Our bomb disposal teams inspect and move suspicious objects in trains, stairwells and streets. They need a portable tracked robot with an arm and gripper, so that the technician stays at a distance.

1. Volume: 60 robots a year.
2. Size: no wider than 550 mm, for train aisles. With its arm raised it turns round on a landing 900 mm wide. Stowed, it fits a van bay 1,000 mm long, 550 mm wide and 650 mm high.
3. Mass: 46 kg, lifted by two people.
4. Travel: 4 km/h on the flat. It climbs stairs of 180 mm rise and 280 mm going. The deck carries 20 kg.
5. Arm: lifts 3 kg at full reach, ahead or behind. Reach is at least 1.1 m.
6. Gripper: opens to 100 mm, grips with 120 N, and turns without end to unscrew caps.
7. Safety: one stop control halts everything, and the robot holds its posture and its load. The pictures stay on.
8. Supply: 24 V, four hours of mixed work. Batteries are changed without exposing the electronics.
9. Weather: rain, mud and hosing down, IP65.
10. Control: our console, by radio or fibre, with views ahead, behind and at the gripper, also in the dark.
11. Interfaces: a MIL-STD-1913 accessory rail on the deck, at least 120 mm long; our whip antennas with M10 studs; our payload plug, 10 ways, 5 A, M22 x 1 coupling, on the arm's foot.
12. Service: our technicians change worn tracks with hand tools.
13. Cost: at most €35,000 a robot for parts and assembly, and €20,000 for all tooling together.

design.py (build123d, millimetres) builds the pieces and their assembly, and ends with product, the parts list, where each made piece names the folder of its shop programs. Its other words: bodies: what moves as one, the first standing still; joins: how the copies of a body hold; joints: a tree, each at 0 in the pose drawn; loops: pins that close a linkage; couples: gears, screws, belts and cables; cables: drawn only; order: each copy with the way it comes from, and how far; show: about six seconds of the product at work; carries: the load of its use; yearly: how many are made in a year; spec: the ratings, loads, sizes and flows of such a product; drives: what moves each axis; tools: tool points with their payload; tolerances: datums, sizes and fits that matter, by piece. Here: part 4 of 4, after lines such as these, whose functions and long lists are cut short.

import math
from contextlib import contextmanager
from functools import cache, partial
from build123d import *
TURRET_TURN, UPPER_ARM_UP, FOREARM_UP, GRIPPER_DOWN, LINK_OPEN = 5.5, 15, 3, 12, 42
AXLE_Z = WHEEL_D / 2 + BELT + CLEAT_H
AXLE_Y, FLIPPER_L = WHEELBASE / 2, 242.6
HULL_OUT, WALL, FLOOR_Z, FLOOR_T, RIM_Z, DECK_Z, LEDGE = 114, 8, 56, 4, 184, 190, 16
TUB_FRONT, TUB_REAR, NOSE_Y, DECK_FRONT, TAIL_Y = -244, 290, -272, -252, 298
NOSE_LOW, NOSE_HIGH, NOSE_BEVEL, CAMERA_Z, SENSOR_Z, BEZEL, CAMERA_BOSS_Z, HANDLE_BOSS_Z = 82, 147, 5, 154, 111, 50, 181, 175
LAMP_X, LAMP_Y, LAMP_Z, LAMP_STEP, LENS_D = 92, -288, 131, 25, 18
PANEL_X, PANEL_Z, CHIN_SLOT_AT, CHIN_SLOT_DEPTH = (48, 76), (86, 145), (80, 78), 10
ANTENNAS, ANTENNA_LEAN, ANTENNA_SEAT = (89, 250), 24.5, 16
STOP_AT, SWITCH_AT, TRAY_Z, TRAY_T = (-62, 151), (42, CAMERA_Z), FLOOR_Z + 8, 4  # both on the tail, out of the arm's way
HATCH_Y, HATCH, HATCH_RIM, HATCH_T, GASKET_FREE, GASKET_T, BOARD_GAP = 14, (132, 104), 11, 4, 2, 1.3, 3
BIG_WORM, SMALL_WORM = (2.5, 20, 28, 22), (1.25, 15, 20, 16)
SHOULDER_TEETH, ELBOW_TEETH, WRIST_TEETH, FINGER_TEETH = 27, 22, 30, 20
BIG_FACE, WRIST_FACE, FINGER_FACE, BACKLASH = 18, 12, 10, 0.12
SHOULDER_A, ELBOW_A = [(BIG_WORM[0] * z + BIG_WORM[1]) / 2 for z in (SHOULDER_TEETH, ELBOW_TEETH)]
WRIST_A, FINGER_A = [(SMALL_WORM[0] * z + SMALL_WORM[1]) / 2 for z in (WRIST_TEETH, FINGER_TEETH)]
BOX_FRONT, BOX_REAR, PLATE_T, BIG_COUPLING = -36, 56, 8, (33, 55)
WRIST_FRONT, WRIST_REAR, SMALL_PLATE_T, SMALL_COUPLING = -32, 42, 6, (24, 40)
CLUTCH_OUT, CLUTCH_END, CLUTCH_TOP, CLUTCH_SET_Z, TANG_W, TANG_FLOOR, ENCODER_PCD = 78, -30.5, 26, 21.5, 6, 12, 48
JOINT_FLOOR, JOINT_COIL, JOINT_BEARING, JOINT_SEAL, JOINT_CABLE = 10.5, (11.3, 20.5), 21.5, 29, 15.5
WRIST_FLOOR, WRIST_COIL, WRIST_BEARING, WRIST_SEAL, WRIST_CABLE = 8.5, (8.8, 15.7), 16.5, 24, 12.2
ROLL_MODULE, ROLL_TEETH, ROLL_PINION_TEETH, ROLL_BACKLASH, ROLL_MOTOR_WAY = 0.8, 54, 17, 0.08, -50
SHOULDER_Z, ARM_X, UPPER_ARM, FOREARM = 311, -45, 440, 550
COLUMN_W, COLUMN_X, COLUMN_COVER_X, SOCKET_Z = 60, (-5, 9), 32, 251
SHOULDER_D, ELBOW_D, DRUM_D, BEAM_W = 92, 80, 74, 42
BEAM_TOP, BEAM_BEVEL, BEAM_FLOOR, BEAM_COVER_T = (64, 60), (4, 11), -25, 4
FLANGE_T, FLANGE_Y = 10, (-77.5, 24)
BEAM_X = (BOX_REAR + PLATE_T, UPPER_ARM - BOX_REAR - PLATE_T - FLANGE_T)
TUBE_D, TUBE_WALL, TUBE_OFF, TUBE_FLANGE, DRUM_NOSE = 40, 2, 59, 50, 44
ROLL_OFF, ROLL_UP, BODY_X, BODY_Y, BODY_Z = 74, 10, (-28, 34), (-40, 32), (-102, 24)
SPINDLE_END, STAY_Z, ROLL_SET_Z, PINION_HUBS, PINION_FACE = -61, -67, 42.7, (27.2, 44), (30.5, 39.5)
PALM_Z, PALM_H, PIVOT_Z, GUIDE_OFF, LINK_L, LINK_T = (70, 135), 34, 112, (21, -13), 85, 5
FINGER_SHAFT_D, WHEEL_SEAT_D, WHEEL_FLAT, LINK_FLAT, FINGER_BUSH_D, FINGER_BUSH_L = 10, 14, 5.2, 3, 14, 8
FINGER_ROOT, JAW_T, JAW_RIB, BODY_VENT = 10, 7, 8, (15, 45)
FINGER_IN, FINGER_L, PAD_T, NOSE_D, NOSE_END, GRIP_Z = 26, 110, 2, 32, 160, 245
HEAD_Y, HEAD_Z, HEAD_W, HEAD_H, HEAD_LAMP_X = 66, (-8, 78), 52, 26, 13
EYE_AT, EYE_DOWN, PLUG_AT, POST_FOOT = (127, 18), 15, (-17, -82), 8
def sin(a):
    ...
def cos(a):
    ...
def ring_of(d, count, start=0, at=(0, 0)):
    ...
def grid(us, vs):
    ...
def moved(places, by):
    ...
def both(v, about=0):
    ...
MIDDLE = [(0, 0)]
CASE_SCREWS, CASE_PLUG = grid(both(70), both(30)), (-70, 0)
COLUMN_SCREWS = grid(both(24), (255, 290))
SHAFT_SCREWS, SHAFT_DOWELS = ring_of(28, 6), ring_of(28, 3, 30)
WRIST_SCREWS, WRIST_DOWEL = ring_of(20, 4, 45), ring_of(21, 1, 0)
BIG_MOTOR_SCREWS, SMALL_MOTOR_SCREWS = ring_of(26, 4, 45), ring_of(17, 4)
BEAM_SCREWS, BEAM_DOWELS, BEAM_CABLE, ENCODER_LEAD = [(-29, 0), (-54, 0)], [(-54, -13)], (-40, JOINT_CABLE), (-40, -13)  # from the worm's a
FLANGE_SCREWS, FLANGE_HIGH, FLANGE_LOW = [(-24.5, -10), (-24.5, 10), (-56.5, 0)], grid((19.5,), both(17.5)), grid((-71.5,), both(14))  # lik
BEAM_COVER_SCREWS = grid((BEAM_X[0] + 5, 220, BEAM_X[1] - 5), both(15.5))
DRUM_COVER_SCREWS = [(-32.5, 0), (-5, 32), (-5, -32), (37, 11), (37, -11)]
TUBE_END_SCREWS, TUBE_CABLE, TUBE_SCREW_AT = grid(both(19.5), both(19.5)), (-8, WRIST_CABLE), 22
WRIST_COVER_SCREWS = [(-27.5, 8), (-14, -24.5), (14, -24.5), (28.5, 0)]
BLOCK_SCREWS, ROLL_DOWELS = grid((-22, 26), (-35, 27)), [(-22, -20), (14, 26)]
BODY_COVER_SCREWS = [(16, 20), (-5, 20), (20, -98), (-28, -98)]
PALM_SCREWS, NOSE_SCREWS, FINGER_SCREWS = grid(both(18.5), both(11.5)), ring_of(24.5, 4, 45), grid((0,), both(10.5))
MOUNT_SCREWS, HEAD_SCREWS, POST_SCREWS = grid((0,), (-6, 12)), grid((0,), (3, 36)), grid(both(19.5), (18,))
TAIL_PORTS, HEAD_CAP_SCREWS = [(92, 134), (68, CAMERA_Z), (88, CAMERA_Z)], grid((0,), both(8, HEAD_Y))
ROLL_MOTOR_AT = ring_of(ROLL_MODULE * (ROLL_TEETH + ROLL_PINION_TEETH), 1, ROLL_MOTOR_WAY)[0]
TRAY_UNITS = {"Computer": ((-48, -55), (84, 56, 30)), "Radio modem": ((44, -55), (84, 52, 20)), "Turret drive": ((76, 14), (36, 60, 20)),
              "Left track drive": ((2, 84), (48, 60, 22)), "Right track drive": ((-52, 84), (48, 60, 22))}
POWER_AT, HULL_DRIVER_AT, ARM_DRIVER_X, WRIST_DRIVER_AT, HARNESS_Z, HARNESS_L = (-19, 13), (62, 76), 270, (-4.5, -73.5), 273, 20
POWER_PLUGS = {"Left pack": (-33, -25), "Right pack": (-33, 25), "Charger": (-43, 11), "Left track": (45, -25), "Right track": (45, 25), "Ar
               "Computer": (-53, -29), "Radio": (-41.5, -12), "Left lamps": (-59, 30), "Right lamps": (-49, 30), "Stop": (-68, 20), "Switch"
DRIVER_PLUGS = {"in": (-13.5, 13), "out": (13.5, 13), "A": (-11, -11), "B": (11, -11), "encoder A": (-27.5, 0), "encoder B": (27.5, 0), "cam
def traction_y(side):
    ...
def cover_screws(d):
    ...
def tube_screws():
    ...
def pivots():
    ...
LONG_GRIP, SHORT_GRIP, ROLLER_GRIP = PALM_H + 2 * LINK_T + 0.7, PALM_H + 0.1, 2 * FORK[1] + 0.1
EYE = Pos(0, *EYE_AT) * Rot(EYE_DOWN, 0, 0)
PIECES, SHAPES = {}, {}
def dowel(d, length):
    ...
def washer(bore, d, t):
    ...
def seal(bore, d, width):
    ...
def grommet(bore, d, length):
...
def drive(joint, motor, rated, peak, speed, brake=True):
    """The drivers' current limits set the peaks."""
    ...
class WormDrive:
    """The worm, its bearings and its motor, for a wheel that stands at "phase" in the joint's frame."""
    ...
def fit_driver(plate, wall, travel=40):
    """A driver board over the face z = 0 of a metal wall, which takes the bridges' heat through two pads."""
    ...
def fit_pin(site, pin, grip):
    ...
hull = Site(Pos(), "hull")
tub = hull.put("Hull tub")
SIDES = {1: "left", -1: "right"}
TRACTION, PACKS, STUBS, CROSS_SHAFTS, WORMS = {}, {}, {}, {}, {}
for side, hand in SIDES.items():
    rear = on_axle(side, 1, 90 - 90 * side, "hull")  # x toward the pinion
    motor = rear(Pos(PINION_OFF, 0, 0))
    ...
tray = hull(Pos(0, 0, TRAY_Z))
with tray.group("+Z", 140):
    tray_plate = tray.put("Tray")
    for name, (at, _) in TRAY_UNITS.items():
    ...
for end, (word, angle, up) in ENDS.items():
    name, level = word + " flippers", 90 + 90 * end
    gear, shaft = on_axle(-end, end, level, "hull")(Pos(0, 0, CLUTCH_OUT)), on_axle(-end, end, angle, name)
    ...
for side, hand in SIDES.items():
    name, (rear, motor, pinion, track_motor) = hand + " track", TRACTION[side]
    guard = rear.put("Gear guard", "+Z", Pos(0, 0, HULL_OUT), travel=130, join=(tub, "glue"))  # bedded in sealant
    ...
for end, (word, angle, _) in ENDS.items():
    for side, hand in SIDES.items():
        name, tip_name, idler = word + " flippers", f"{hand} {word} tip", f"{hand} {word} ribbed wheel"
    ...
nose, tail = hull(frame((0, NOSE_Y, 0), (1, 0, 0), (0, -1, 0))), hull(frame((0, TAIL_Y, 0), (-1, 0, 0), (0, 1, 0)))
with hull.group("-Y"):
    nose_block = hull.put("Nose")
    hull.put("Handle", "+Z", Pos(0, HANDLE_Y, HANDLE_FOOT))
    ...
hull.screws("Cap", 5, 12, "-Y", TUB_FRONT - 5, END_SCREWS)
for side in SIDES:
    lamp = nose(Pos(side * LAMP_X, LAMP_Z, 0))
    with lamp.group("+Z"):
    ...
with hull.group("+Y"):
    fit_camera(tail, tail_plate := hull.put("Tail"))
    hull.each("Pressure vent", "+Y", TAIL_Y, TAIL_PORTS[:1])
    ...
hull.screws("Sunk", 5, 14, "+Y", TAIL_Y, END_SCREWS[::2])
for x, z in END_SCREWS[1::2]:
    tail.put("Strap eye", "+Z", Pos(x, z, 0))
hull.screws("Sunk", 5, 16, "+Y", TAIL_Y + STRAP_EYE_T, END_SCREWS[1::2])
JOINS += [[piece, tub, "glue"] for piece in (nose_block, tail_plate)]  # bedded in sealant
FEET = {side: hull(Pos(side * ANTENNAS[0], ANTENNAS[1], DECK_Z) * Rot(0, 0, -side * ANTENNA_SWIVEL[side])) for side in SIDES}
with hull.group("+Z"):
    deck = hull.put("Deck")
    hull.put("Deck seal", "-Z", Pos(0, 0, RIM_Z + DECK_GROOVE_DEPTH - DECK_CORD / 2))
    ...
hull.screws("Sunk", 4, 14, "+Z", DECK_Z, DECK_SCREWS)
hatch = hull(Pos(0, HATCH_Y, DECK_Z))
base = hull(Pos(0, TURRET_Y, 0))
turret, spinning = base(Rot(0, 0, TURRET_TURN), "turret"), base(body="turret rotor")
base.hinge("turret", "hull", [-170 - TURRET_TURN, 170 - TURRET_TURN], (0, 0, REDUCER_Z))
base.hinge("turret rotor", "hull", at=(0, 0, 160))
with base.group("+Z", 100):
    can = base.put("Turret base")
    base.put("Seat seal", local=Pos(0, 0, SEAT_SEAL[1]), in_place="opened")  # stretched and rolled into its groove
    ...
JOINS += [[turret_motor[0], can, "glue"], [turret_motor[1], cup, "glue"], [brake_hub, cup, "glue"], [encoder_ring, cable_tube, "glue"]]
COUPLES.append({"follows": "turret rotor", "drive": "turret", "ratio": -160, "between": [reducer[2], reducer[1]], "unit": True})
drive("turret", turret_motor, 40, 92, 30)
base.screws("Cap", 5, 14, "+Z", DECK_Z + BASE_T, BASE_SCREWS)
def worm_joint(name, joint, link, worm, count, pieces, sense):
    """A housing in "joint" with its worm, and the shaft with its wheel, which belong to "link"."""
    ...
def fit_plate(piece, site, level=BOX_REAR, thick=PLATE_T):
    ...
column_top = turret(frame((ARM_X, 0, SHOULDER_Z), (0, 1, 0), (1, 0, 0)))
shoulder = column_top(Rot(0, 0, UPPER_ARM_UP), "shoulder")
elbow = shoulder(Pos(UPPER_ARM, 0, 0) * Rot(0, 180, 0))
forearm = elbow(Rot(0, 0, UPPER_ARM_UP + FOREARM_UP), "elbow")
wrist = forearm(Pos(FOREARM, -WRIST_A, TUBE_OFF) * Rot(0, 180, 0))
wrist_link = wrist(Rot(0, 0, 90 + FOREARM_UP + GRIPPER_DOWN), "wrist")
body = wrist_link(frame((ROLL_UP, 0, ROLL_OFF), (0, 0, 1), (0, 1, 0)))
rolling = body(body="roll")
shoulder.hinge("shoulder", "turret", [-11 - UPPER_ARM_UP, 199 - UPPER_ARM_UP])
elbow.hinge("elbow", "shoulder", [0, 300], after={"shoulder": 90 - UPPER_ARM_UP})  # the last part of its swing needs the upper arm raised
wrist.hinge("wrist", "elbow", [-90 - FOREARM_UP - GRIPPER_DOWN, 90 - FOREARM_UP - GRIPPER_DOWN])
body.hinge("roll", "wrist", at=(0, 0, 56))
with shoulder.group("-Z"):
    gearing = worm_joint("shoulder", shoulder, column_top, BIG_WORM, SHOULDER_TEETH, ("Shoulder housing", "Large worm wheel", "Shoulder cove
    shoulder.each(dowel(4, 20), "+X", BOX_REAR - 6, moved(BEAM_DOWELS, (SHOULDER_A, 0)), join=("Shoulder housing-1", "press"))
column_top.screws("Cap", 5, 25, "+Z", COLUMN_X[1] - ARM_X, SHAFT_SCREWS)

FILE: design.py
turret.put("Harness plug", "+X", Pos(COLUMN_X[1] + 4, 0, HARNESS_Z) * Rot(0, 0, 90), join=(column, "glue"))
with turret.group("+X"):
    turret.put("Column cover", join=(column, "glue"))
    socket = turret(frame((COLUMN_COVER_X + 5, 0, SOCKET_Z), (0, 1, 0), (1, 0, 0)))
    socket.put("Payload socket", "+Z")
    socket.put("Panel nut", "-Z")
    socket.put("Socket cap", "+Z", Pos(0, 0, 26))
turret.screws("Cap", 3, 16, "+X", COLUMN_X[1] + 10, COLUMN_SCREWS)
with shoulder.group("+X"):
    fit_plate("Arm motor plate", shoulder(Pos(0, SHOULDER_A, 0)))
    gearing.fit_motor(SHOULDER_MOTOR)
drive("shoulder", gearing.motor, 110, 130, 17)
beam = shoulder.put("Upper arm", "+X", travel=160)
shoulder.screws("Cap", 6, 30, "+X", BEAM_X[0] + 10, moved(BEAM_SCREWS, (SHOULDER_A, 0)), (0, -70, 0))
flange = elbow(Pos(0, ELBOW_A, 0))
with flange.group("-X"):
    JOINS.append([fit_plate("Elbow flange", flange, BOX_REAR + PLATE_T, FLANGE_T), beam, "glue"])  # bedded in sealant
flange.screws("Sunk", 6, 20, "-X", BOX_REAR + PLATE_T, FLANGE_SCREWS)
with elbow.group("-X", 160):
    gearing = worm_joint("elbow", elbow, forearm, BIG_WORM, ELBOW_TEETH, ("Elbow housing", "Elbow worm wheel", "Elbow cover", cover_screws(ELBOW_D)), 1)
    elbow.each(dowel(4, 20), "+X", BOX_REAR - 6, moved(BEAM_DOWELS, (ELBOW_A, 0)), join=("Elbow housing-1", "press"))
    with elbow.group("+X"):
        fit_plate("Elbow motor plate", flange)
        gearing.fit_motor(ELBOW_MOTOR)
    flange.screws("Sunk", 6, 20, "+X", BOX_REAR + PLATE_T, BEAM_SCREWS)
drive("elbow", gearing.motor, 60, 85, 25)
flange.screws("Cap", 4, 20, "-X", BOX_REAR, FLANGE_HIGH)
flange.screws("Cap", 4, 14, "+X", BOX_REAR + PLATE_T + FLANGE_T - 4, FLANGE_LOW, (0, -120, 0))
with shoulder.group("-Y", 30):
    beam_cover = shoulder.put("Upper arm cover", join=(beam, "glue"))
    beam_board = fit_driver(shoulder(Pos(ARM_DRIVER_X, BEAM_FLOOR, 0) * Rot(-90, 0, 0)), beam_cover)
shoulder.screws("Sunk", 3, 8, "-Y", BEAM_FLOOR - BEAM_COVER_T, BEAM_COVER_SCREWS)

with forearm.group("+Z"):
    drum = forearm.put("Forearm drum")
    forearm.each(dowel(4, 12), "-Z", 43, SHAFT_DOWELS, join=(drum, "press"))
forearm.screws("Cap", 5, 16, "+Z", 44, SHAFT_SCREWS)
forearm.put("Drum cover", "+Z", Pos(0, 0, TUBE_OFF + TUBE_FLANGE / 2), join=(drum, "glue"))
forearm.screws("Sunk", 3, 8, "+Z", TUBE_OFF + TUBE_FLANGE / 2 + 3, DRUM_COVER_SCREWS)
tube_root, tube_tip = forearm(frame((DRUM_NOSE, 0, TUBE_OFF), (0, 1, 0), (1, 0, 0))), wrist(frame((WRIST_REAR, WRIST_A, 0), (0, 1, 0), (1, 0, 0)))
tube_ends = [tube_root.put("Tube end", "+Z")]
tube_root.screws("Cap", 4, 14, "+Z", SMALL_PLATE_T, TUBE_END_SCREWS)
tube = tube_root(Pos(0, 0, SMALL_PLATE_T))
forearm_tube = tube.put("Forearm tube", "+Z")
with wrist.group("-X", 120):
    gearing = worm_joint("wrist", wrist, wrist_link, SMALL_WORM, WRIST_TEETH, ("Wrist housing", "Wrist worm wheel", "Wrist cover", WRIST_COVER_SCREWS), 1)
    plug_z = SMALL_PLATE_T + length_of(WRIST_BODY)
    with wrist.group("+X"):
        plate = tube_tip.put("Wrist motor plate")
        for side, bore, d in ((1, 6.5, 8), (-1, 2.5, 4)):
            tube_tip.put(grommet(bore, d, SMALL_PLATE_T), "-Z", Pos(TUBE_CABLE[0], side * TUBE_CABLE[1], 0), join=(plate, "press"))
        gearing.fit_motor(WRIST_MOTOR, 50)
        tube_tip.put("Harness plug", "+Z", Pos(0, 0, plug_z), join=(gearing.motor[0], "glue"))
    tube_ends.append(tube_tip.put("Tube end", "+Z", Pos(0, 0, SMALL_PLATE_T), travel=120))
    tube_tip.screws("Cap", 4, 20, "+Z", 2 * SMALL_PLATE_T, TUBE_END_SCREWS)
drive("wrist", gearing.motor, 20, 24, 28)
JOINS += [[forearm_tube, piece, "glue"] for piece in tube_ends]  # bonded, and pinned by set screws
for way, level, places in tube_screws():
    tube.screws("Set", 4, 6, "+X" if level > 0 else "-X", level, places)

# ---------------------------------------------------------------- wrist body, roll drive and gripper
with body.group("+X"):
    wrist_body = body.put("Wrist body")
    wrist_link.each(dowel(3, 10), "-Z", 37, WRIST_DOWEL, join=(wrist_body, "press"))
wrist_link.screws("Cap", 4, 25, "+Z", ROLL_OFF + BODY_X[0] + 5, WRIST_SCREWS)
wrist_board = fit_driver(body(frame((BODY_X[0] + 5, *WRIST_DRIVER_AT), (0, 1, 0), (1, 0, 0))), wrist_body, 70)
body.put("Slip ring stay", "+X", travel=60)
body.screws("Sunk", 3, 10, "+Y", BODY_Y[1], [(0, STAY_Z)])
FINGERS = {side: rolling(frame((side * FINGER_A, 0, PIVOT_Z), (0, 0, -1), (0, side, 0))) for side in SIDES}
gearing = WORMS["grip"] = WormDrive(FINGERS[1], "grip", SMALL_WORM, FINGER_TEETH, 180 + LINK_OPEN - 90 / FINGER_TEETH)
LINKS, FINGER_WHEELS = {side: FINGERS[side](Rot(0, 0, 180 + LINK_OPEN), "grip" if side > 0 else "right link") for side in SIDES}, {}
with body.group("+Z", 120):
    with rolling.group(None):
        spindle = rolling.put("Roll spindle")
        gearing.fit_motor(GRIP_MOTOR, 120)
        body.unit(("Slip ring case", "Slip ring stub"), ("roll", "wrist"), "-Z", Pos(0, 0, SPINDLE_END))
        rolling.screws("Set", 3, 3, "+Y", 14, [(0, SPINDLE_END + 6)])
        with rolling.group("+Z"):
            palm = rolling.put("Palm")
            gearing.fit_rear_bearing()
            finger_bush, cheek_y = bush(FINGER_SHAFT_D, FINGER_BUSH_D, FINGER_BUSH_L), FINGER_FACE / 2 + 0.5
            rolling.each(finger_bush, "-Y", -cheek_y, pivots()[0], join=(palm, "press"))
            for (side, link), at in zip(LINKS.items(), pivots()[0][::-1]):
                with rolling.group("+Y", 50):
                    link.put("Finger shaft")
                    FINGER_WHEELS[side] = link.put("Finger worm wheel", "+Z", Rot(90 - 90 * side, 0, 0) * Rot(0, 0, -90 / FINGER_TEETH))
                with rolling.group("+Y"):
                    cap, = rolling.each("Palm cap", "+Y", 0, [at], join=(palm, "press"))
                    rolling.each(finger_bush, "+Y", cheek_y, [at], join=(cap, "press"))
                for way, sign, seat in (("+Y", 1, cap), ("-Y", -1, palm)):
                    rolling.each(seal(FINGER_SHAFT_D, FINGER_BUSH_D, 3), way, sign * (PALM_H / 2 - 3), [at], join=(seat, "press"))
            gearing.fit_worm(cap=False)
            rolling.put("Gripper nose", "+Z")
            rolling.screws("Cap", 2.5, 25, "+Z", NOSE_END - 5, NOSE_SCREWS)
        rolling.screws("Sunk", 3, 12, "-Z", 64, PALM_SCREWS)
    with body.group("-Z", 130):
        roll_housing = body.put("Roll housing")
        body.each("Pressure vent", "-X", BODY_X[0], [BODY_VENT])
        for z in (49, 56):
            bonded(body.bearing("6806", z, "+Z", "roll", "wrist"), spindle, roll_housing)
        body.put(bush(8, 10, 4), "-Z", Pos(*ROLL_MOTOR_AT, 40), join=(roll_housing, "press"))
    roll_gear = rolling.put("Roll gear", "-Z", travel=110, join=(spindle, "glue"))
    rolling.screws("Set", 4, 5, "+Y", 19, [(0, ROLL_SET_Z)])
    body.screws("Set", 5, 5, "+Y", BODY_Y[1], [(0, ROLL_SET_Z)])
    motor = body(Pos(*ROLL_MOTOR_AT, BODY_Z[1]))
    pinion = motor(Rot(0, 0, ROLL_MOTOR_WAY * (1 + ROLL_TEETH / ROLL_PINION_TEETH) + 180 + 180 / ROLL_PINION_TEETH), "roll pinion")
    with body.group("-Z", 100):
        plate = body.put("Roll motor plate")
        body.put(bush(8, 10, 4), "+Z", Pos(*ROLL_MOTOR_AT, 26), join=(plate, "press"))
        body.each(dowel(3, 16), "+Z", BODY_Z[1] - 5, ROLL_DOWELS, join=(plate, "press"))
        roll_motor = [motor.copy(ROLL_MOTOR[0]), pinion.copy(ROLL_MOTOR[1], Rot(0, 0, 180))]
        motor.step(roll_motor, "-Z")
        motor.screws("Cap", 2, 6, "+Z", 3.5, SMALL_MOTOR_SCREWS)
        roll_pinion = pinion.put("Roll pinion", "+Z", Pos(0, 0, -BODY_Z[1]))
motor.hinge("roll pinion", "wrist")
COUPLES.append({"follows": "roll pinion", "drive": "roll", "ratio": -ROLL_TEETH / ROLL_PINION_TEETH, "between": [roll_pinion, roll_gear]})
drive("roll", roll_motor, 10, 12.5, 60)
body.screws("Cap", 3, 25, "+Z", 44, BLOCK_SCREWS)
body.screws("Set", 3, 3, "+X", 7, [(0, STAY_Z)])
body.put("Body cover", "+X", join=(wrist_body, "glue"))
body.screws("Sunk", 3, 8, "+X", BODY_X[1], BODY_COVER_SCREWS)

LINK_SHUT, LINK_WIDE = [math.degrees(math.asin((gap / 2 + FINGER_IN + PAD_T - FINGER_A) / LINK_L)) for gap in (0, 120)]
for side, hand in SIDES.items():
    link, wheel = LINKS[side], FINGER_WHEELS[side]
    name, finger_name, guide_name = link.body, hand + " finger", hand + " guide link"
    finger = rolling(Rot(0, 0, 90 - 90 * side) * Pos(FINGER_A + LINK_L * sin(LINK_OPEN), 0, PIVOT_Z + LINK_L * cos(LINK_OPEN)), finger_name)
    guide = FINGERS[side](Pos(-GUIDE_OFF[1], -GUIDE_OFF[0], 0) * Rot(0, 0, 180 + LINK_OPEN), guide_name)
    link.hinge(name, "roll", [round(LINK_SHUT + 0.05 - LINK_OPEN, 1), round(LINK_WIDE - LINK_OPEN, 1)] if side > 0 else None)
    link.hinge(finger_name, name, at=(LINK_L, 0, 0))
    guide.hinge(guide_name, "roll")
    LOOPS.append({"between": [finger_name, guide_name], "at": guide.point(LINK_L, 0, 0), "axis": guide.way("+Z")})
    for way, sign in (("+Z", 1), ("-Z", -1)):
        link.put("Drive link", way, Pos(0, 0, sign * (PALM_H / 2 + 0.3 + LINK_T / 2)))
        link.each(washer(3.2, 12, 1), way, sign * (PALM_H / 2 + 0.3 + LINK_T), MIDDLE)
        link.screws("Button", 3, 8, way, sign * (PALM_H / 2 + 1.3 + LINK_T))
    guide.put("Guide link", "+X")
    with finger.group("+Z"):
        jaw = finger.put("Finger")
        finger.screws("Cap", 3, 6, "+Z", FINGER_ROOT, FINGER_SCREWS)
        finger.put("Finger pad", "-X", frame((-FINGER_IN, 0, 0), (0, 0, 1), (-1, 0, 0)), join=(jaw, "glue"))
    for site, pin, grip, x, on in ((link, "Long pin", LONG_GRIP, LINK_L, name), (guide, "Short pin", SHORT_GRIP, 0, "roll"), (guide, "Short pin", SHORT_GRIP, LINK_L, finger_name)):
        fit_pin(site(Pos(x, 0, 0) * Rot(90 - 90 * side, 0, 0), on), pin, grip)
    if side > 0:
        gearing.turns(name, wheel)
    else:
        COUPLES.append({"follows": name, "drive": gearing.body, "ratio": 1 / FINGER_TEETH, "between": [wheel, gearing.worm]})
drive("grip", gearing.motor, 24, 26, 9)

# ---------------------------------------------------------------- camera head and antennas
head_top = HEAD_Y + HEAD_H / 2
body.each("Camera plug", "+Y", BODY_Y[1], [PLUG_AT])
body.put("Head bracket", "+Y")
body.screws("Cap", 4, 12, "+Y", BODY_Y[1] + 8, MOUNT_SCREWS)
with body.group("+Y"):
    head = body.put("Lamp head")
    body.each("Head lamp", "+Z", HEAD_Z[1], grid(both(HEAD_LAMP_X), (HEAD_Y,)), join=(head, "glue"))
    head_cap = body.put("Lamp head cap", "-Z", join=(head, "glue"))
    body.each(grommet(2.6, 4.5, 3), "-Z", HEAD_Z[0] - 6, [(-HEAD_LAMP_X, HEAD_Y)], join=(head_cap, "press"))
    body.screws("Cap", 3, 10, "-Z", HEAD_Z[0] - 6, HEAD_CAP_SCREWS)
body.screws("Cap", 4, 30, "+Y", head_top - 4, HEAD_SCREWS)
post = body.put("Camera post", "+Y")
body.screws("Cap", 3, 12, "+Y", head_top + POST_FOOT, POST_SCREWS)
body(EYE).put("Gripper camera", "+Z", join=(post, "glue"))
for foot in FEET.values():
    foot(Pos(0, 0, ANTENNA_SEAT) * Rot(-ANTENNA_LEAN, 0, 0)).put("Antenna", "+Z", travel=12)


# ================================================================ electrics but for the two leads of the camera head
# Packs, 25.2 V 30 A each: a 30 A fuse and a relay apiece on the power board, under the hatch. The charging socket feeds both through a 7 A fuse and diodes.
# Switched rail, 25.2 V 5 A: from the fuller pack through diodes, a fuse and the main switch on the tail. Off, only the two sensing dividers draw, 0.1 mA each.
# Drive rail, 25.2 V 60 A: behind two cuts in series, the relays and then a bank of four MOSFETs. One contact of the stop button opens the relays' coils, the other the gates' pull-down;
#   the computer holds both while the link lives. Stop button or a lost link cuts every drive, the spring brakes close, and cameras and radio stay live.
#   At each start the computer reads the button, the bus between the two cuts and the drive rail. It closes a relay only on a dead bus (no contact is welded), with the MOSFETs off, so at no current;
#   if the rail stays dead (no MOSFET is shorted) it charges it through 10 ohm, 2.9 A at most, and then turns the bank on. It closes the second relay only when the packs stand within 0.3 V.
# Logic rail, 12 V 5 A: converter on the switched rail, for computer, radio, drive cameras, lamps, and through a 2 A fuse the arm's boards and camera.
# Track motors 19 A, 27 A peak, with their brakes and encoders: a 30 A fuse, an XT60 plug and a 30 A servo drive each.
# Turret motor 5 A, its brake and ring encoder: a 10 A fuse and the 10 A servo drive.
# A driver board has two bridges of 4.2 A, limited to 6.5 A, each with a brake output and an encoder input.
#   Hull's board, 15 A fuse: both flipper motors, 4.2 A. Upper arm's board: shoulder 4.2 A, elbow 3.3 A. Wrist's board: wrist 1.6 A, roll 1 A.
#   The grip motor, 0.8 A, has its own drive, which also frees its brake, and takes supply and CAN through the slip ring, from the wrist board's "grip" socket.
#   The wrist's board is built without its "out" socket, as the spindle turns over that place.
#   The head's camera and lamps take 12 V, CAN and the video pair from that board's "camera" socket. Every driver board passes the pair on from "in" to "out" and "camera".
# The CAN bus ends in 120 ohm on the power board, and in 120 ohm in the grip motor's drive.
# The arm's supply is fused down as its copper thins: 15 A on the power board, 5 A before each driver board's "out", 2 A before "grip"; the payload socket has a 5 A fuse and a core of its own.
# Drive rail, payload supply, returns, logic rail and CAN reach the arm in one cable that twists in the turret's tube, the video in a screened pair beside it;
#   then all run in flat cables that lie as clock springs in their own chambers round the shafts of shoulder, elbow and wrist. They are stacks of strips, and get their plugs once they are threaded:
#   shoulder, 8 x 1, behind 15 A: supply and return 1.5 mm2 each, 12 V 0.2, CAN and video 4 x 0.05; the column's plug gives them 6 + 6 + 1 + 4 of its 20 ways, and the payload 2
#   elbow, 8 x 0.5, behind 5 A: supply and return 0.6 mm2 each, 12 V 0.2, CAN and video 4 x 0.05
#   wrist, 6 x 1, behind 5 A: the same, and back from its board the motor 2 x 0.4, the brake 2 x 0.1 and the encoder 5 x 0.05; 18 of the forearm plug's 20 ways, with two each for supply and return
def cable(d, *route, finish="black rubber"):
    """Runs through corners, each given in the frame named before it; the corners are bent as widely as they allow, to six diameters."""
    corners = []
    for item in route:
        if isinstance(item, Site):
            site = item
        else:
            corners.append((site.body, Vector(site.point(*item))))
    legs = [b[1] - a[1] for a, b in zip(corners, corners[1:])]
    need = [0] + [math.tan(math.radians(a.get_angle(b)) / 2) for a, b in zip(legs, legs[1:])] + [0]
    through = [[corners[0][0], xyz(corners[0][1]), xyz(legs[0].normalized())]]
    for k, (on, p) in enumerate(corners[1:-1], 1):
        radius = min(6 * d, *[legs[j].length / (need[j] + need[j + 1] + 1e-9) for j in (k - 1, k)])
        for side, leg in ((-1, legs[k - 1].normalized()), (1, legs[k].normalized())):
            at = p + leg * side * radius * need[k]
            if (at - Vector(through[-1][1])).length > 0.3 and (at - corners[-1][1]).length > 0.3:
                through.append([on, xyz(at), xyz(leg)])
    CABLES.append({"d": d, "finish": finish, "through": through + [[corners[-1][0], xyz(corners[-1][1]), xyz(legs[-1].normalized())]]})


def rise(at, z):
    """Down into a plug from the height z."""
    return [(*at[:2], z), at]


def on_power(plug):
    return (*moved([POWER_PLUGS[plug]], POWER_AT)[0], TRAY_Z + TRAY_T + 5.6)


def on_unit(name, x=0, y=0):
    at, size = TRAY_UNITS[name]
    return (at[0] + x, at[1] + y, TRAY_Z + TRAY_T + size[2])


def on_driver(plug, at=(0, 0), z=0):
    return (*moved([DRIVER_PLUGS[plug]], at)[0], z + 1.6)


def on_hull_driver(plug):
    return on_driver(plug, HULL_DRIVER_AT, TRAY_Z + TRAY_T + BOARD_GAP)


def loom(d, a, b, z, *between, **look):
    cable(d, hull, *rise(a, z)[::-1], *[(*p, z) for p in between], *rise(b, z), **look)


def clock_spring(link, joint, z, radii, turns, leaves):
    """From the window in the link's shaft outward, to the angle at which it leaves the joint's housing."""
    start = joint.angle(link) - 90
    sweep_angle = (leaves - start) % 360 + 360 * turns
    count, route = round(sweep_angle / 30), []
    for k in range(count + 1):
        site = Site(joint.place, link.body if k < count / 2 else joint.body)
        route += [site, (*ring_of(2 * (radii[0] + (radii[1] - radii[0]) * k / count), 1, start + sweep_angle * k / count)[0], z)]
    return route


RED, FLAT, MOTOR_Z = {"finish": "red rubber"}, {"finish": "orange plastic"}, AXLE_Z + SHOULDER_A
pack_x, pack_y, pack_z = HULL_OUT - 14, CASE_PLUG[0], AXLE_Z + CASE_PLUG[1]
cable(5, hull, (pack_x, pack_y, pack_z), (70, pack_y, pack_z), (30, -40, 120), *rise(on_power("Left pack"), 120), **RED)
cable(5, hull, (-pack_x, -pack_y, pack_z), (-74, -pack_y, pack_z), *rise(on_power("Right pack"), 116), **RED)
loom(5, on_power("Left track"), on_unit("Left track drive", 10, -12), 128, **RED)
loom(5, on_power("Right track"), on_unit("Right track drive", 12, -12), 120, **RED)
loom(4, on_power("Turret"), on_unit("Turret drive", 0, 4), 112, **RED)
loom(4, on_power("Flippers"), on_hull_driver("in"), 104, **RED)
loom(3, on_power("Computer"), on_unit("Computer", -8, 10), 114)
loom(3, on_power("Radio"), on_unit("Radio modem", -30, -8), 106)
loom(3, on_unit("Computer", 30, 0), on_unit("Radio modem", -30, 6), 110, finish="blue rubber")
for a, b in ((on_unit("Computer", 28, 14), on_unit("Right track drive", 20, 4)), (on_unit("Right track drive", 10, 16), on_unit("Left track drive", -16, 16)),
             (on_unit("Left track drive", 18, 0), on_hull_driver("out")), (on_unit("Computer", 36, -14), on_unit("Turret drive", -10, 12))):
    loom(2, a, b, max(a[2], b[2]) + (8 if a[1] > 20 else 24), finish="green rubber")  # CAN
motor_end = HULL_OUT - WALL - length_of(TRACK_BODY)
cable(5, hull, (motor_end, traction_y(1), AXLE_Z), (-80, traction_y(1), AXLE_Z), (-80, 249, 126), (-20, 249, 141), (8, 200, 141), *rise(on_unit("Left track drive", 6, 12), 141))
cable(5, hull, (-motor_end, traction_y(-1), AXLE_Z), (80, traction_y(-1), AXLE_Z), (80, 108, AXLE_Z), (0, 108, 116), *rise(on_unit("Right track drive", 0, 12), 116))
motor_end = BOX_REAR + PLATE_T + length_of(LARGE_BODY)
flipper_end = motor_end - AXLE_Y
for d, z, plug in ((3.5, MOTOR_Z, ""), (1.5, MOTOR_Z + 6, "encoder ")):  # motor and brake
    cable(d, hull, (CLUTCH_OUT, flipper_end, z), (CLUTCH_OUT, 30, z), *rise(on_hull_driver(plug + "B"), z - 24))
    cable(d, hull, (-CLUTCH_OUT, -flipper_end, z), (-CLUTCH_OUT, -30, z), (-30, -30, z), *rise(on_hull_driver(plug + "A"), z))
cable(2, hull, (-98, 22 - AXLE_Y, AXLE_Z), (-90, 22 - AXLE_Y, AXLE_Z), (-94, 52, 100), (20, 54, 98), *rise(on_hull_driver("encoder B"), 98))
cable(2, hull, (98, AXLE_Y - 22, AXLE_Z), (90, AXLE_Y - 22, AXLE_Z), (90, 104, 98), *rise(on_hull_driver("encoder A"), 96))
cable(4, base, (-28.5, -1, 146), (-28.5, -1, 96), (-10, -26, 96), (60, -26, 102), hull, *rise(on_unit("Turret drive", 10, -16), 104))
cable(2, base, (-27, 2.3, 130), (-27, 2.3, 104), (-10, 22, 104), (60, 22, 106), hull, *rise(on_unit("Turret drive", -10, -16), 106))
cable(2, base, (19, 0, 114), (19, 0, 100), (60, 10, 100), hull, *rise(on_unit("Turret drive", 0, -16), 109))

cable(3, nose, (0, CAMERA_Z, -27), (0, CAMERA_Z, -50), hull, (-52, -190, CAMERA_Z), (-52, -40, CAMERA_Z), *rise(on_unit("Computer", 0, -14), CAMERA_Z))
cable(3, tail, (0, CAMERA_Z, -27), (0, CAMERA_Z, -52), hull, (20, 210, CAMERA_Z), (20, 100, CAMERA_Z), *rise(on_unit("Computer", 20, 14), CAMERA_Z + 4))
for side, plug, lane in ((1, "Left lamps", -44), (-1, "Right lamps", -48)):
    cable(2.5, nose, (side * LAMP_X, LAMP_Z - 12, 5.4), (side * LAMP_X, LAMP_Z - 12, -18), hull, (lane, NOSE_Y + 18, 126), (lane, -100, 126), *rise(on_power(plug), 126))
for k, (x, z, back) in enumerate(((sum(PANEL_X) / 2, sum(PANEL_Z) / 2, 7), (0, SENSOR_Z, 9), (-sum(PANEL_X) / 2, sum(PANEL_Z) / 2, 7))):
    cable(2, nose, (x, z, -back), (x, z, -22), hull, (-54 - 4 * k, -236, 121), (-54 - 4 * k, -100, 132), *rise(on_unit("Computer", -20 - 6 * k, -14), 132))
cable(4, hull, (TAIL_PORTS[1][0], TUB_REAR, CAMERA_Z), (TAIL_PORTS[1][0], 100, CAMERA_Z), *rise(on_power("Charger"), 164), **RED)
cable(3, hull, (TAIL_PORTS[2][0], TUB_REAR, CAMERA_Z), (TAIL_PORTS[2][0], 110, CAMERA_Z), (30, 40, 168), *rise(on_unit("Computer", 12, 14), 168), finish="yellow rubber")
cable(3, stop, (-15, 0, -28), (-28, 0, -28), hull, (STOP_AT[0] + 28, 40, STOP_AT[1]), *rise(on_power("Stop"), 124), finish="yellow rubber")
loom(3, on_power("Interlock"), on_unit("Computer", 4, 14), 140, finish="yellow rubber")
cable(3, switch, (0, 0, -32), hull, (SWITCH_AT[0], 100, SWITCH_AT[1]), *rise(on_power("Switch"), 146), **RED)
cable(2, hull, (-86, TAIL_Y - 26, 104), (-86, 249, 104), (-86, 249, 150), (-45, 249, 150), *rise(on_power("Tail lamps"), 150))
cable(1.5, hull, *[(-89, TAIL_Y - back, z) for back, z in ((26, 102), (36, 102), (36, 80), (26, 80))])  # on to the lower lamp
for side, foot in FEET.items():
    cable(2.5, foot(Pos(0, 0, ANTENNA_SEAT) * Rot(-ANTENNA_LEAN, 0, 0)), (0, 0, -7), foot, (0, -0.8, 5), (0, 0, -26), hull, (53 * side, 246, 174), (53 * side, 140, 174), *rise(on_unit("Radio modem", 10 * side - 10, 8), 170))

cable(6, hull, *rise(on_power("Arm"), 106)[::-1], base, (0, 50, 100), (0, 0, 76), (0, 0, 150), turret, (0, 0, 220), (2.5, -1.5, 236), (2.5, -1.5, 246), (13, -3, 264), (13, -3, HARNESS_Z))
cable(2.5, hull, *rise(on_unit("Computer", 30, -14), 108)[::-1], base, (-4.5, 30, 96), (-4.4, 0, 78), (-4.4, 0, 150), turret, (-2.5, 3.6, 220), (2.5, 3.2, 236), (2.5, 3.2, 246), (13, 1.5, 264), (13, 1.5, HARNESS_Z), finish="blue rubber")
cable(3, socket, (0, 0, -13), (0, 0, -24), turret, (13, 5, 264), (13, 5, HARNESS_Z))
plug_end = plug_z + HARNESS_L
for joint, link, a, d, thick, turns, outer, plug, letter in ((shoulder, column_top, SHOULDER_A, SHOULDER_D, 1, 3, 28.4, "in", "A"), (elbow, forearm, ELBOW_A, ELBOW_D, 0.5, 5, 22.2, "out", "B")):
    way_y, wall, z = a + BEAM_CABLE[0], 29.25, JOINT_CABLE
    far = [turret, (13, 0, HARNESS_Z + HARNESS_L), (13, 0, SHOULDER_Z)] if joint is shoulder else [tube_tip, (0, 0, plug_end), tube_root, (0, 0, 50), forearm, (0, 0, TUBE_OFF)]
    cable(thick, *far, link, (0, 0, z), *clock_spring(link, joint, z, (19.6, outer), turns, math.degrees(way_y / wall) - 14), joint, (wall + 1, way_y, z), (BEAM_X[0] + 30, way_y, z),
          *([(190, 0, 6)] if joint is shoulder else []), beam_board, *rise(on_driver(plug), 16), **FLAT)
    cable(1.5, joint, (8.5, 0, -20), (29.6, 0, -20), (29.6, 0, -14), (d / 2 - 6, way_y, ENCODER_LEAD[1]), (BEAM_X[0] + 30, way_y, ENCODER_LEAD[1]),
          *([(190, 4, -6), (230, 4, -6)] if joint is shoulder else []), beam_board, *rise(on_driver("encoder " + letter), 22))
for d, z, plug in ((3, 0, ""), (1.5, -4, "encoder ")):  # motor and brake
    cable(d, shoulder, (motor_end, SHOULDER_A, z), (motor_end + 10, SHOULDER_A, z), (motor_end + 10, 10, z), beam_board, *rise(on_driver(plug + "A"), 28))
    cable(d, shoulder, (UPPER_ARM - motor_end, ELBOW_A, z), (UPPER_ARM - motor_end - 10, ELBOW_A, z), (UPPER_ARM - motor_end - 10, 16, z), beam_board, *rise(on_driver(plug + "B"), 34))
way_y = WRIST_A + TUBE_CABLE[0]
cable(1, wrist_board, *rise(on_driver("in"), 10)[::-1], body, (-18, -ROLL_UP, -30), (-18, -ROLL_UP, 0), wrist_link, (0, 0, WRIST_CABLE), *clock_spring(wrist_link, wrist, WRIST_CABLE, (13.6, 20.4), 3, 48),
      wrist, (14, way_y, TUBE_CABLE[1]), tube_tip, (*TUBE_CABLE, plug_end + 12), (-4, 2, plug_end + 12), (-4, 2, plug_end), **FLAT)
cable(1.5, wrist, (8.5, 0, -22.5), (18, 0, -22.5), (19.5, 0, -15), (19.5, 3, -12), (14, way_y, -TUBE_CABLE[1]), tube_tip, (TUBE_CABLE[0], -TUBE_CABLE[1], plug_end + 14), (3, -2, plug_end + 14), (3, -2, plug_end))
for plug in ("A", "encoder A"):  # the cores of the wrist's motor, brake and encoder fan out of the flat cable
    cable(0.5, wrist_board, *rise(on_driver("in"), 12)[::-1], *rise(on_driver(plug), 12), **FLAT)
roll_end = BODY_Z[1] - length_of(ROLL_BODY)
cable(2, body, (*ROLL_MOTOR_AT, roll_end), (*ROLL_MOTOR_AT, -88), (-2, ROLL_MOTOR_AT[1], -88), wrist_board, *rise(on_driver("B"), 14))
cable(1.5, body, *[(ROLL_MOTOR_AT[0], ROLL_MOTOR_AT[1] + 4, z) for z in (roll_end, -85)], (0, 0, -85), wrist_board, *rise(on_driver("encoder B"), 13))  # encoder and brake
cable(2, body, (0, 0, SPINDLE_END - 10), (0, 0, -80), wrist_board, *rise(on_driver("grip"), 18))
cable(2, rolling, (0, 0, SPINDLE_END + 18), (0, 0, 64 - length_of(GRIP_BODY)))
cable(3, body, *[(PLUG_AT[0] + 1.2, y, PLUG_AT[1]) for y in (BODY_Y[1], 20)], (4, 12, PLUG_AT[1]), wrist_board, *rise(on_driver("camera"), 24))
cable(6, body, (PLUG_AT[0], BODY_Y[1] + 20, PLUG_AT[1]), (PLUG_AT[0], 135, PLUG_AT[1]), body(EYE), (0, 1.5, -36), (0, 1.5, -15))
cable(2.5, body(EYE), (0, -3.2, -15), (0, -3.2, -32), body, (-HEAD_LAMP_X, HEAD_Y, -36), (-HEAD_LAMP_X, HEAD_Y, HEAD_Z[1] - 26))
cable(1.5, body, *[(x, HEAD_Y + 2.5, z) for x, z in ((-HEAD_LAMP_X + 3, HEAD_Z[1] - 26), (-HEAD_LAMP_X + 3, HEAD_Z[0] - 4), (HEAD_LAMP_X, HEAD_Z[0] - 4), (HEAD_LAMP_X, HEAD_Z[1] - 26))])


@cache
def shape(piece):
    return SHAPES[piece]()


def copies(piece):
    return [place * shape(piece) for place in PLACED[piece]]


if __name__ == "__main__":
    assembly = Compound(children=[
        *copies("Hull tub"),  # Hull tub
        *copies("Track gearmotor"),  # Track gearmotor
        *copies("Track gearmotor shaft"),  # Track gearmotor shaft
        *copies("Sunk screw M4x16"),  # Sunk screw M4x16
        *copies("Shaft seal 14x24"),  # Shaft seal 14x24
        *copies("Pack socket"),  # Pack socket
        *copies("Socket nut"),  # Socket nut
        *copies("Tray"),  # Tray
        *copies("Computer"),  # Computer
        *copies("Cap screw M3x6"),  # Cap screw M3x6
        *copies("Radio modem"),  # Radio modem
        *copies("Turret drive"),  # Turret drive
        *copies("Left track drive"),  # Left track drive
        *copies("Right track drive"),  # Right track drive
        *copies("Board spacer 4"),  # Board spacer 4
        *copies("Power board"),  # Power board
        *copies("Washer 3.2x6"),  # Washer 3.2x6
        *copies("Cap screw M3x10"),  # Cap screw M3x10
        *copies("Thermal pad"),  # Thermal pad
        *copies("Board spacer 3"),  # Board spacer 3
        *copies("Driver board"),  # Driver board
        *copies("Cap screw M3x8"),  # Cap screw M3x8
        *copies("Worm bracket"),  # Worm bracket
        *copies("Bearing 7000 inner ring"),  # Bearing 7000 inner ring
        *copies("Bearing 7000 outer ring"),  # Bearing 7000 outer ring
        *copies("Large worm"),  # Large worm
        *copies("Large worm cap"),  # Large worm cap
        *copies("Flipper motor plate"),  # Flipper motor plate
        *copies("Flipper gearmotor"),  # Flipper gearmotor
        *copies("Flipper gearmotor shaft"),  # Flipper gearmotor shaft
        *copies("Sunk screw M3x14"),  # Sunk screw M3x14
        *copies("Large coupling"),  # Large coupling
        *copies("Set screw M4x5"),  # Set screw M4x5
        *copies("Cap screw M4x14"),  # Cap screw M4x14
        *copies("Clutch hub"),  # Clutch hub
        *copies("Friction washer"),  # Friction washer
        *copies("Large worm wheel"),  # Large worm wheel
        *copies("Pressure plate"),  # Pressure plate
        *copies("Clutch spring"),  # Clutch spring
        *copies("Clutch nut"),  # Clutch nut
        *copies("Sunk screw M5x16"),  # Sunk screw M5x16
        *copies("Flipper encoder"),  # Flipper encoder
        *copies("Flipper encoder ring"),  # Flipper encoder ring
        *copies("Board spacer 8.2"),  # Board spacer 8.2
        *copies("Washer 3.2x9"),  # Washer 3.2x9
        *copies("Cap screw M3x16"),  # Cap screw M3x16
        *copies("Cross shaft"),  # Cross shaft
        *copies("Key 6x6x28"),  # Key 6x6x28
        *copies("Set screw M5x6"),  # Set screw M5x6
        *copies("Stub axle"),  # Stub axle
        *copies("Bush 20x26"),  # Bush 20x26
        *copies("Shaft seal 20x30"),  # Shaft seal 20x30
        *copies("Cap screw M5x12"),  # Cap screw M5x12
        *copies("Gear guard"),  # Gear guard
        *copies("Button screw M3x6"),  # Button screw M3x6
        *copies("Outer seal 154x166"),  # Outer seal 154x166
        *copies("Key 4x4x14"),  # Key 4x4x14
        *copies("Track pinion"),  # Track pinion
        *copies("Washer 3.2x15"),  # Washer 3.2x15
        *copies("Main wheel"),  # Main wheel
        *copies("Wheel hub"),  # Wheel hub
        *copies("Bearing 6908 inner ring"),  # Bearing 6908 inner ring
        *copies("Bearing 6908 outer ring"),  # Bearing 6908 outer ring
        *copies("Shaft seal 45x62"),  # Shaft seal 45x62
        *copies("Button screw M4x12"),  # Button screw M4x12
        *copies("Gear seal"),  # Gear seal
        *copies("Ring gear"),  # Ring gear
        *copies("Button screw M3x16"),  # Button screw M3x16
        *copies("Axle circlip"),  # Axle circlip
        *copies("Front wheel"),  # Front wheel
        *copies("Battery case"),  # Battery case
        *copies("Track runner"),  # Track runner
        *copies("Cap screw M4x16"),  # Cap screw M4x16
        *copies("Track carrier"),  # Track carrier
        *copies("Set screw M8x60"),  # Set screw M8x60
        *copies("Jack nut"),  # Jack nut
        *copies("Carrier roller"),  # Carrier roller
        *copies("Bearing 625 inner ring"),  # Bearing 625 inner ring
        *copies("Bearing 625 outer ring"),  # Bearing 625 outer ring
        *copies("Washer 5.1x8"),  # Washer 5.1x8
        *copies("Roller pin"),  # Roller pin
        *copies("E-clip"),  # E-clip
        *copies("Cap screw M5x10"),  # Cap screw M5x10
        *copies("Cell pack"),  # Cell pack
        *copies("Battery lid"),  # Battery lid
        *copies("Button screw M4x10"),  # Button screw M4x10
        *copies("Main cord"),  # Main cord
        *copies("Main track"),  # Main track
        *copies("Wheel rim"),  # Wheel rim
        *copies("Cap screw M4x12"),  # Cap screw M4x12
        *copies("Thrust washer"),  # Thrust washer
        *copies("Key 6x6x25"),  # Key 6x6x25
        *copies("Flipper hub"),  # Flipper hub
        *copies("Flipper frame"),  # Flipper frame
        *copies("Set screw M5x25"),  # Set screw M5x25
        *copies("Tip axle"),  # Tip axle
        *copies("Tip spacer"),  # Tip spacer
        *copies("Tip wheel"),  # Tip wheel
        *copies("Bearing 6000 inner ring"),  # Bearing 6000 inner ring
        *copies("Bearing 6000 outer ring"),  # Bearing 6000 outer ring
        *copies("Washer 5.3x15"),  # Washer 5.3x15
        *copies("Button screw M5x10"),  # Button screw M5x10
        *copies("Flipper cheek"),  # Flipper cheek
        *copies("Idler hub"),  # Idler hub
        *copies("Bearing 6906 inner ring"),  # Bearing 6906 inner ring
        *copies("Bearing 6906 outer ring"),  # Bearing 6906 outer ring
        *copies("Hub washer"),  # Hub washer
        *copies("Sunk screw M6x16"),  # Sunk screw M6x16
        *copies("Flipper cord"),  # Flipper cord
        *copies("Flipper track"),  # Flipper track
        *copies("Ribbed wheel"),  # Ribbed wheel
        *copies("Hub cap"),  # Hub cap
        *copies("Sunk screw M3x16"),  # Sunk screw M3x16
        *copies("Nose"),  # Nose
        *copies("Handle"),  # Handle
        *copies("Drive camera"),  # Drive camera
        *copies("Camera window"),  # Camera window
        *copies("Bezel"),  # Bezel
        *copies("Cap screw M2.5x6"),  # Cap screw M2.5x6
        *copies("Light sensor"),  # Light sensor
        *copies("Speaker"),  # Speaker
        *copies("Sound panel"),  # Sound panel
        *copies("Microphone"),  # Microphone
        *copies("Lamp housing"),  # Lamp housing
        *copies("Lamp lens"),  # Lamp lens
        *copies("Lamp board"),  # Lamp board
        *copies("Cap screw M2x5"),  # Cap screw M2x5
        *copies("Cap screw M3x14"),  # Cap screw M3x14
        *copies("Tail"),  # Tail
        *copies("Pressure vent"),  # Pressure vent
        *copies("Tail socket"),  # Tail socket
        *copies("Stop guard"),  # Stop guard
        *copies("Cap screw M4x10"),  # Cap screw M4x10
        *copies("Button gasket"),  # Button gasket
        *copies("Stop button"),  # Stop button
        *copies("Stop contact block"),  # Stop contact block
        *copies("Main switch"),  # Main switch
        *copies("Strap eye"),  # Strap eye
        *copies("Sunk screw M5x14"),  # Sunk screw M5x14
        *copies("Deck"),  # Deck
        *copies("Deck seal"),  # Deck seal
        *copies("Deck rail"),  # Deck rail
        *copies("Cap screw M4x8"),  # Cap screw M4x8
        *copies("Dowel 4x14"),  # Dowel 4x14
        *copies("Antenna foot"),  # Antenna foot
        *copies("Panel nut"),  # Panel nut
        *copies("Sunk screw M4x14"),  # Sunk screw M4x14
        *copies("Hatch gasket"),  # Hatch gasket
        *copies("Hatch"),  # Hatch
        *copies("Turret base"),  # Turret base
        *copies("Seat seal"),  # Seat seal
        *copies("Turret reducer housing"),  # Turret reducer housing
        *copies("Turret reducer output"),  # Turret reducer output
        *copies("Turret reducer input"),  # Turret reducer input
        *copies("Cap screw M3x12"),  # Cap screw M3x12
        *copies("Turret ring"),  # Turret ring
        *copies("Shaft seal 80x100"),  # Shaft seal 80x100
        *copies("Rotor cup"),  # Rotor cup
        *copies("Turret stator"),  # Turret stator
        *copies("Turret rotor"),  # Turret rotor
        *copies("Can cap"),  # Can cap
        *copies("Grommet 9x6"),  # Grommet 9x6
        *copies("Turret brake"),  # Turret brake
        *copies("Turret brake hub"),  # Turret brake hub
        *copies("Cap screw M2.5x10"),  # Cap screw M2.5x10
        *copies("Column flange"),  # Column flange
        *copies("Cable tube"),  # Cable tube
        *copies("Grommet 14x8"),  # Grommet 14x8
        *copies("Dowel 4x12"),  # Dowel 4x12
        *copies("Output screw"),  # Output screw
        *copies("Column"),  # Column
        *copies("Cap screw M5x14"),  # Cap screw M5x14
        *copies("Turret encoder"),  # Turret encoder
        *copies("Turret encoder ring"),  # Turret encoder ring
        *copies("Arm clamp"),  # Arm clamp
        *copies("Shoulder housing"),  # Shoulder housing
        *copies("Bearing 6809 inner ring"),  # Bearing 6809 inner ring
        *copies("Bearing 6809 outer ring"),  # Bearing 6809 outer ring
        *copies("Shaft seal 45x55"),  # Shaft seal 45x55
        *copies("Joint shaft"),  # Joint shaft
        *copies("Cable shield"),  # Cable shield
        *copies("Key 8x7x18"),  # Key 8x7x18
        *copies("Washer 30.1x37"),  # Washer 30.1x37
        *copies("Magnet holder"),  # Magnet holder
        *copies("Encoder magnet"),  # Encoder magnet
        *copies("Shoulder cover"),  # Shoulder cover
        *copies("Joint encoder"),  # Joint encoder
        *copies("Bearing 16006 inner ring"),  # Bearing 16006 inner ring
        *copies("Bearing 16006 outer ring"),  # Bearing 16006 outer ring
        *copies("Sunk screw M3x10"),  # Sunk screw M3x10
        *copies("Dowel 4x20"),  # Dowel 4x20
        *copies("Cap screw M5x25"),  # Cap screw M5x25
        *copies("Harness plug"),  # Harness plug
        *copies("Column cover"),  # Column cover
        *copies("Payload socket"),  # Payload socket
        *copies("Socket cap"),  # Socket cap
        *copies("Arm motor plate"),  # Arm motor plate
        *copies("Grommet 10.2x8"),  # Grommet 10.2x8
        *copies("Grommet 5x8"),  # Grommet 5x8
        *copies("Shoulder gearmotor"),  # Shoulder gearmotor
        *copies("Shoulder gearmotor shaft"),  # Shoulder gearmotor shaft
        *copies("Upper arm"),  # Upper arm
        *copies("Cap screw M6x30"),  # Cap screw M6x30
        *copies("Elbow flange"),  # Elbow flange
        *copies("Grommet 10.2x10"),  # Grommet 10.2x10
        *copies("Grommet 5x10"),  # Grommet 5x10
        *copies("Sunk screw M6x20"),  # Sunk screw M6x20
        *copies("Elbow housing"),  # Elbow housing
        *copies("Elbow worm wheel"),  # Elbow worm wheel
        *copies("Elbow cover"),  # Elbow cover
        *copies("Elbow motor plate"),  # Elbow motor plate
        *copies("Elbow gearmotor"),  # Elbow gearmotor
        *copies("Elbow gearmotor shaft"),  # Elbow gearmotor shaft
        *copies("Cap screw M4x20"),  # Cap screw M4x20
        *copies("Upper arm cover"),  # Upper arm cover
        *copies("Sunk screw M3x8"),  # Sunk screw M3x8
        *copies("Forearm drum"),  # Forearm drum
        *copies("Cap screw M5x16"),  # Cap screw M5x16
        *copies("Drum cover"),  # Drum cover
        *copies("Tube end"),  # Tube end
        *copies("Forearm tube"),  # Forearm tube
        *copies("Wrist housing"),  # Wrist housing
        *copies("Bearing 6806 inner ring"),  # Bearing 6806 inner ring
        *copies("Bearing 6806 outer ring"),  # Bearing 6806 outer ring
        *copies("Shaft seal 30x40"),  # Shaft seal 30x40
        *copies("Bearing 726 inner ring"),  # Bearing 726 inner ring
        *copies("Bearing 726 outer ring"),  # Bearing 726 outer ring
        *copies("Wrist shaft"),  # Wrist shaft
        *copies("Wrist shield"),  # Wrist shield
        *copies("Key 5x5x12"),  # Key 5x5x12
        *copies("Wrist worm wheel"),  # Wrist worm wheel

        *copies("Wrist spacer"),  # Wrist spacer
        *copies("Wrist cover"),  # Wrist cover
        *copies("Bearing 6802 inner ring"),  # Bearing 6802 inner ring
        *copies("Bearing 6802 outer ring"),  # Bearing 6802 outer ring
        *copies("Small worm"),  # Small worm
        *copies("Small worm cap"),  # Small worm cap
        *copies("Wrist motor plate"),  # Wrist motor plate
        *copies("Grommet 8x6"),  # Grommet 8x6
        *copies("Grommet 4x6"),  # Grommet 4x6
        *copies("Wrist gearmotor"),  # Wrist gearmotor
        *copies("Wrist gearmotor shaft"),  # Wrist gearmotor shaft
        *copies("Cap screw M2x6"),  # Cap screw M2x6
        *copies("Small coupling"),  # Small coupling
        *copies("Set screw M3x4"),  # Set screw M3x4
        *copies("Set screw M4x6"),  # Set screw M4x6
        *copies("Wrist body"),  # Wrist body
        *copies("Dowel 3x10"),  # Dowel 3x10
        *copies("Cap screw M4x25"),  # Cap screw M4x25
        *copies("Slip ring stay"),  # Slip ring stay
        *copies("Roll spindle"),  # Roll spindle
        *copies("Grip gearmotor"),  # Grip gearmotor
        *copies("Grip gearmotor shaft"),  # Grip gearmotor shaft
        *copies("Slip ring case"),  # Slip ring case
        *copies("Slip ring stub"),  # Slip ring stub
        *copies("Set screw M3x3"),  # Set screw M3x3
        *copies("Palm"),  # Palm
        *copies("Bush 10x14"),  # Bush 10x14
        *copies("Finger shaft"),  # Finger shaft
        *copies("Finger worm wheel"),  # Finger worm wheel
        *copies("Palm cap"),  # Palm cap
        *copies("Shaft seal 10x14"),  # Shaft seal 10x14
        *copies("Gripper nose"),  # Gripper nose
        *copies("Cap screw M2.5x25"),  # Cap screw M2.5x25
        *copies("Sunk screw M3x12"),  # Sunk screw M3x12
        *copies("Roll housing"),  # Roll housing
        *copies("Bush 8x10"),  # Bush 8x10
        *copies("Roll gear"),  # Roll gear
        *copies("Set screw M5x5"),  # Set screw M5x5
        *copies("Roll motor plate"),  # Roll motor plate
        *copies("Dowel 3x16"),  # Dowel 3x16
        *copies("Roll gearmotor"),  # Roll gearmotor
        *copies("Roll gearmotor shaft"),  # Roll gearmotor shaft
        *copies("Roll pinion"),  # Roll pinion
        *copies("Cap screw M3x25"),  # Cap screw M3x25
        *copies("Body cover"),  # Body cover
        *copies("Drive link"),  # Drive link
        *copies("Washer 3.2x12"),  # Washer 3.2x12
        *copies("Button screw M3x8"),  # Button screw M3x8
        *copies("Guide link"),  # Guide link
        *copies("Finger"),  # Finger
        *copies("Finger pad"),  # Finger pad
        *copies("Long pin"),  # Long pin
        *copies("Short pin"),  # Short pin
        *copies("Camera plug"),  # Camera plug
        *copies("Head bracket"),  # Head bracket
        *copies("Lamp head"),  # Lamp head
        *copies("Head lamp"),  # Head lamp
        *copies("Lamp head cap"),  # Lamp head cap
        *copies("Grommet 4.5x3"),  # Grommet 4.5x3
        *copies("Cap screw M4x30"),  # Cap screw M4x30
        *copies("Camera post"),  # Camera post
        *copies("Gripper camera"),  # Gripper camera
        *copies("Antenna"),  # Antenna
    ])

product = {
    "name": "Tracked disposal robot with arm",
    "yearly": 60,
    "pieces": {name: PIECES[name] for name in PLACED},
    "bodies": BODIES, "joins": JOINS, "joints": JOINTS, "couples": COUPLES, "loops": LOOPS, "drives": DRIVES, "cables": CABLES, "order": STEPS[0],
    "tools": [{"on": "Palm-1", "at": body.point(0, 0, GRIP_Z), "payload_kg": 3}],  # at full reach over the nose or tail, with the flippers down
    "carries": [{"on": ["Deck-1", "Hatch-1"], "newtons": 200}],
    # dowels have no play: where two or three share a face, the pieces are screwed together on the bench, reamed through both and marked as a pair
    "tolerances": {"together": [["Column flange", "Column"], ["Column", "Joint shaft"], ["Forearm drum", "Joint shaft"], ["Roll motor plate", "Roll housing"], ["Roll motor plate", "Wrist body"]]},
    # the show only displays the motions: its flippers stop 4 degrees above level, off the ground, where the reach limit would keep the arm within 500 of the shoulder
    "show": [{"move": {"left track": 240, "right track": 240, "front flippers": -28, "rear flippers": -30}, "seconds": 1.5},
             {"move": {"shoulder": 115, "elbow": 72, "wrist": -5, "turret": -20, "grip": 10}, "seconds": 2},
             {"move": {"grip": -22}, "seconds": 0.7},
             {"move": {"shoulder": 70, "elbow": 75, "turret": 45, "wrist": 15, "roll": 90}, "seconds": 1.8}],
    "spec": {"grams": 46000, "volts": 24, "run_hours": 4},
}
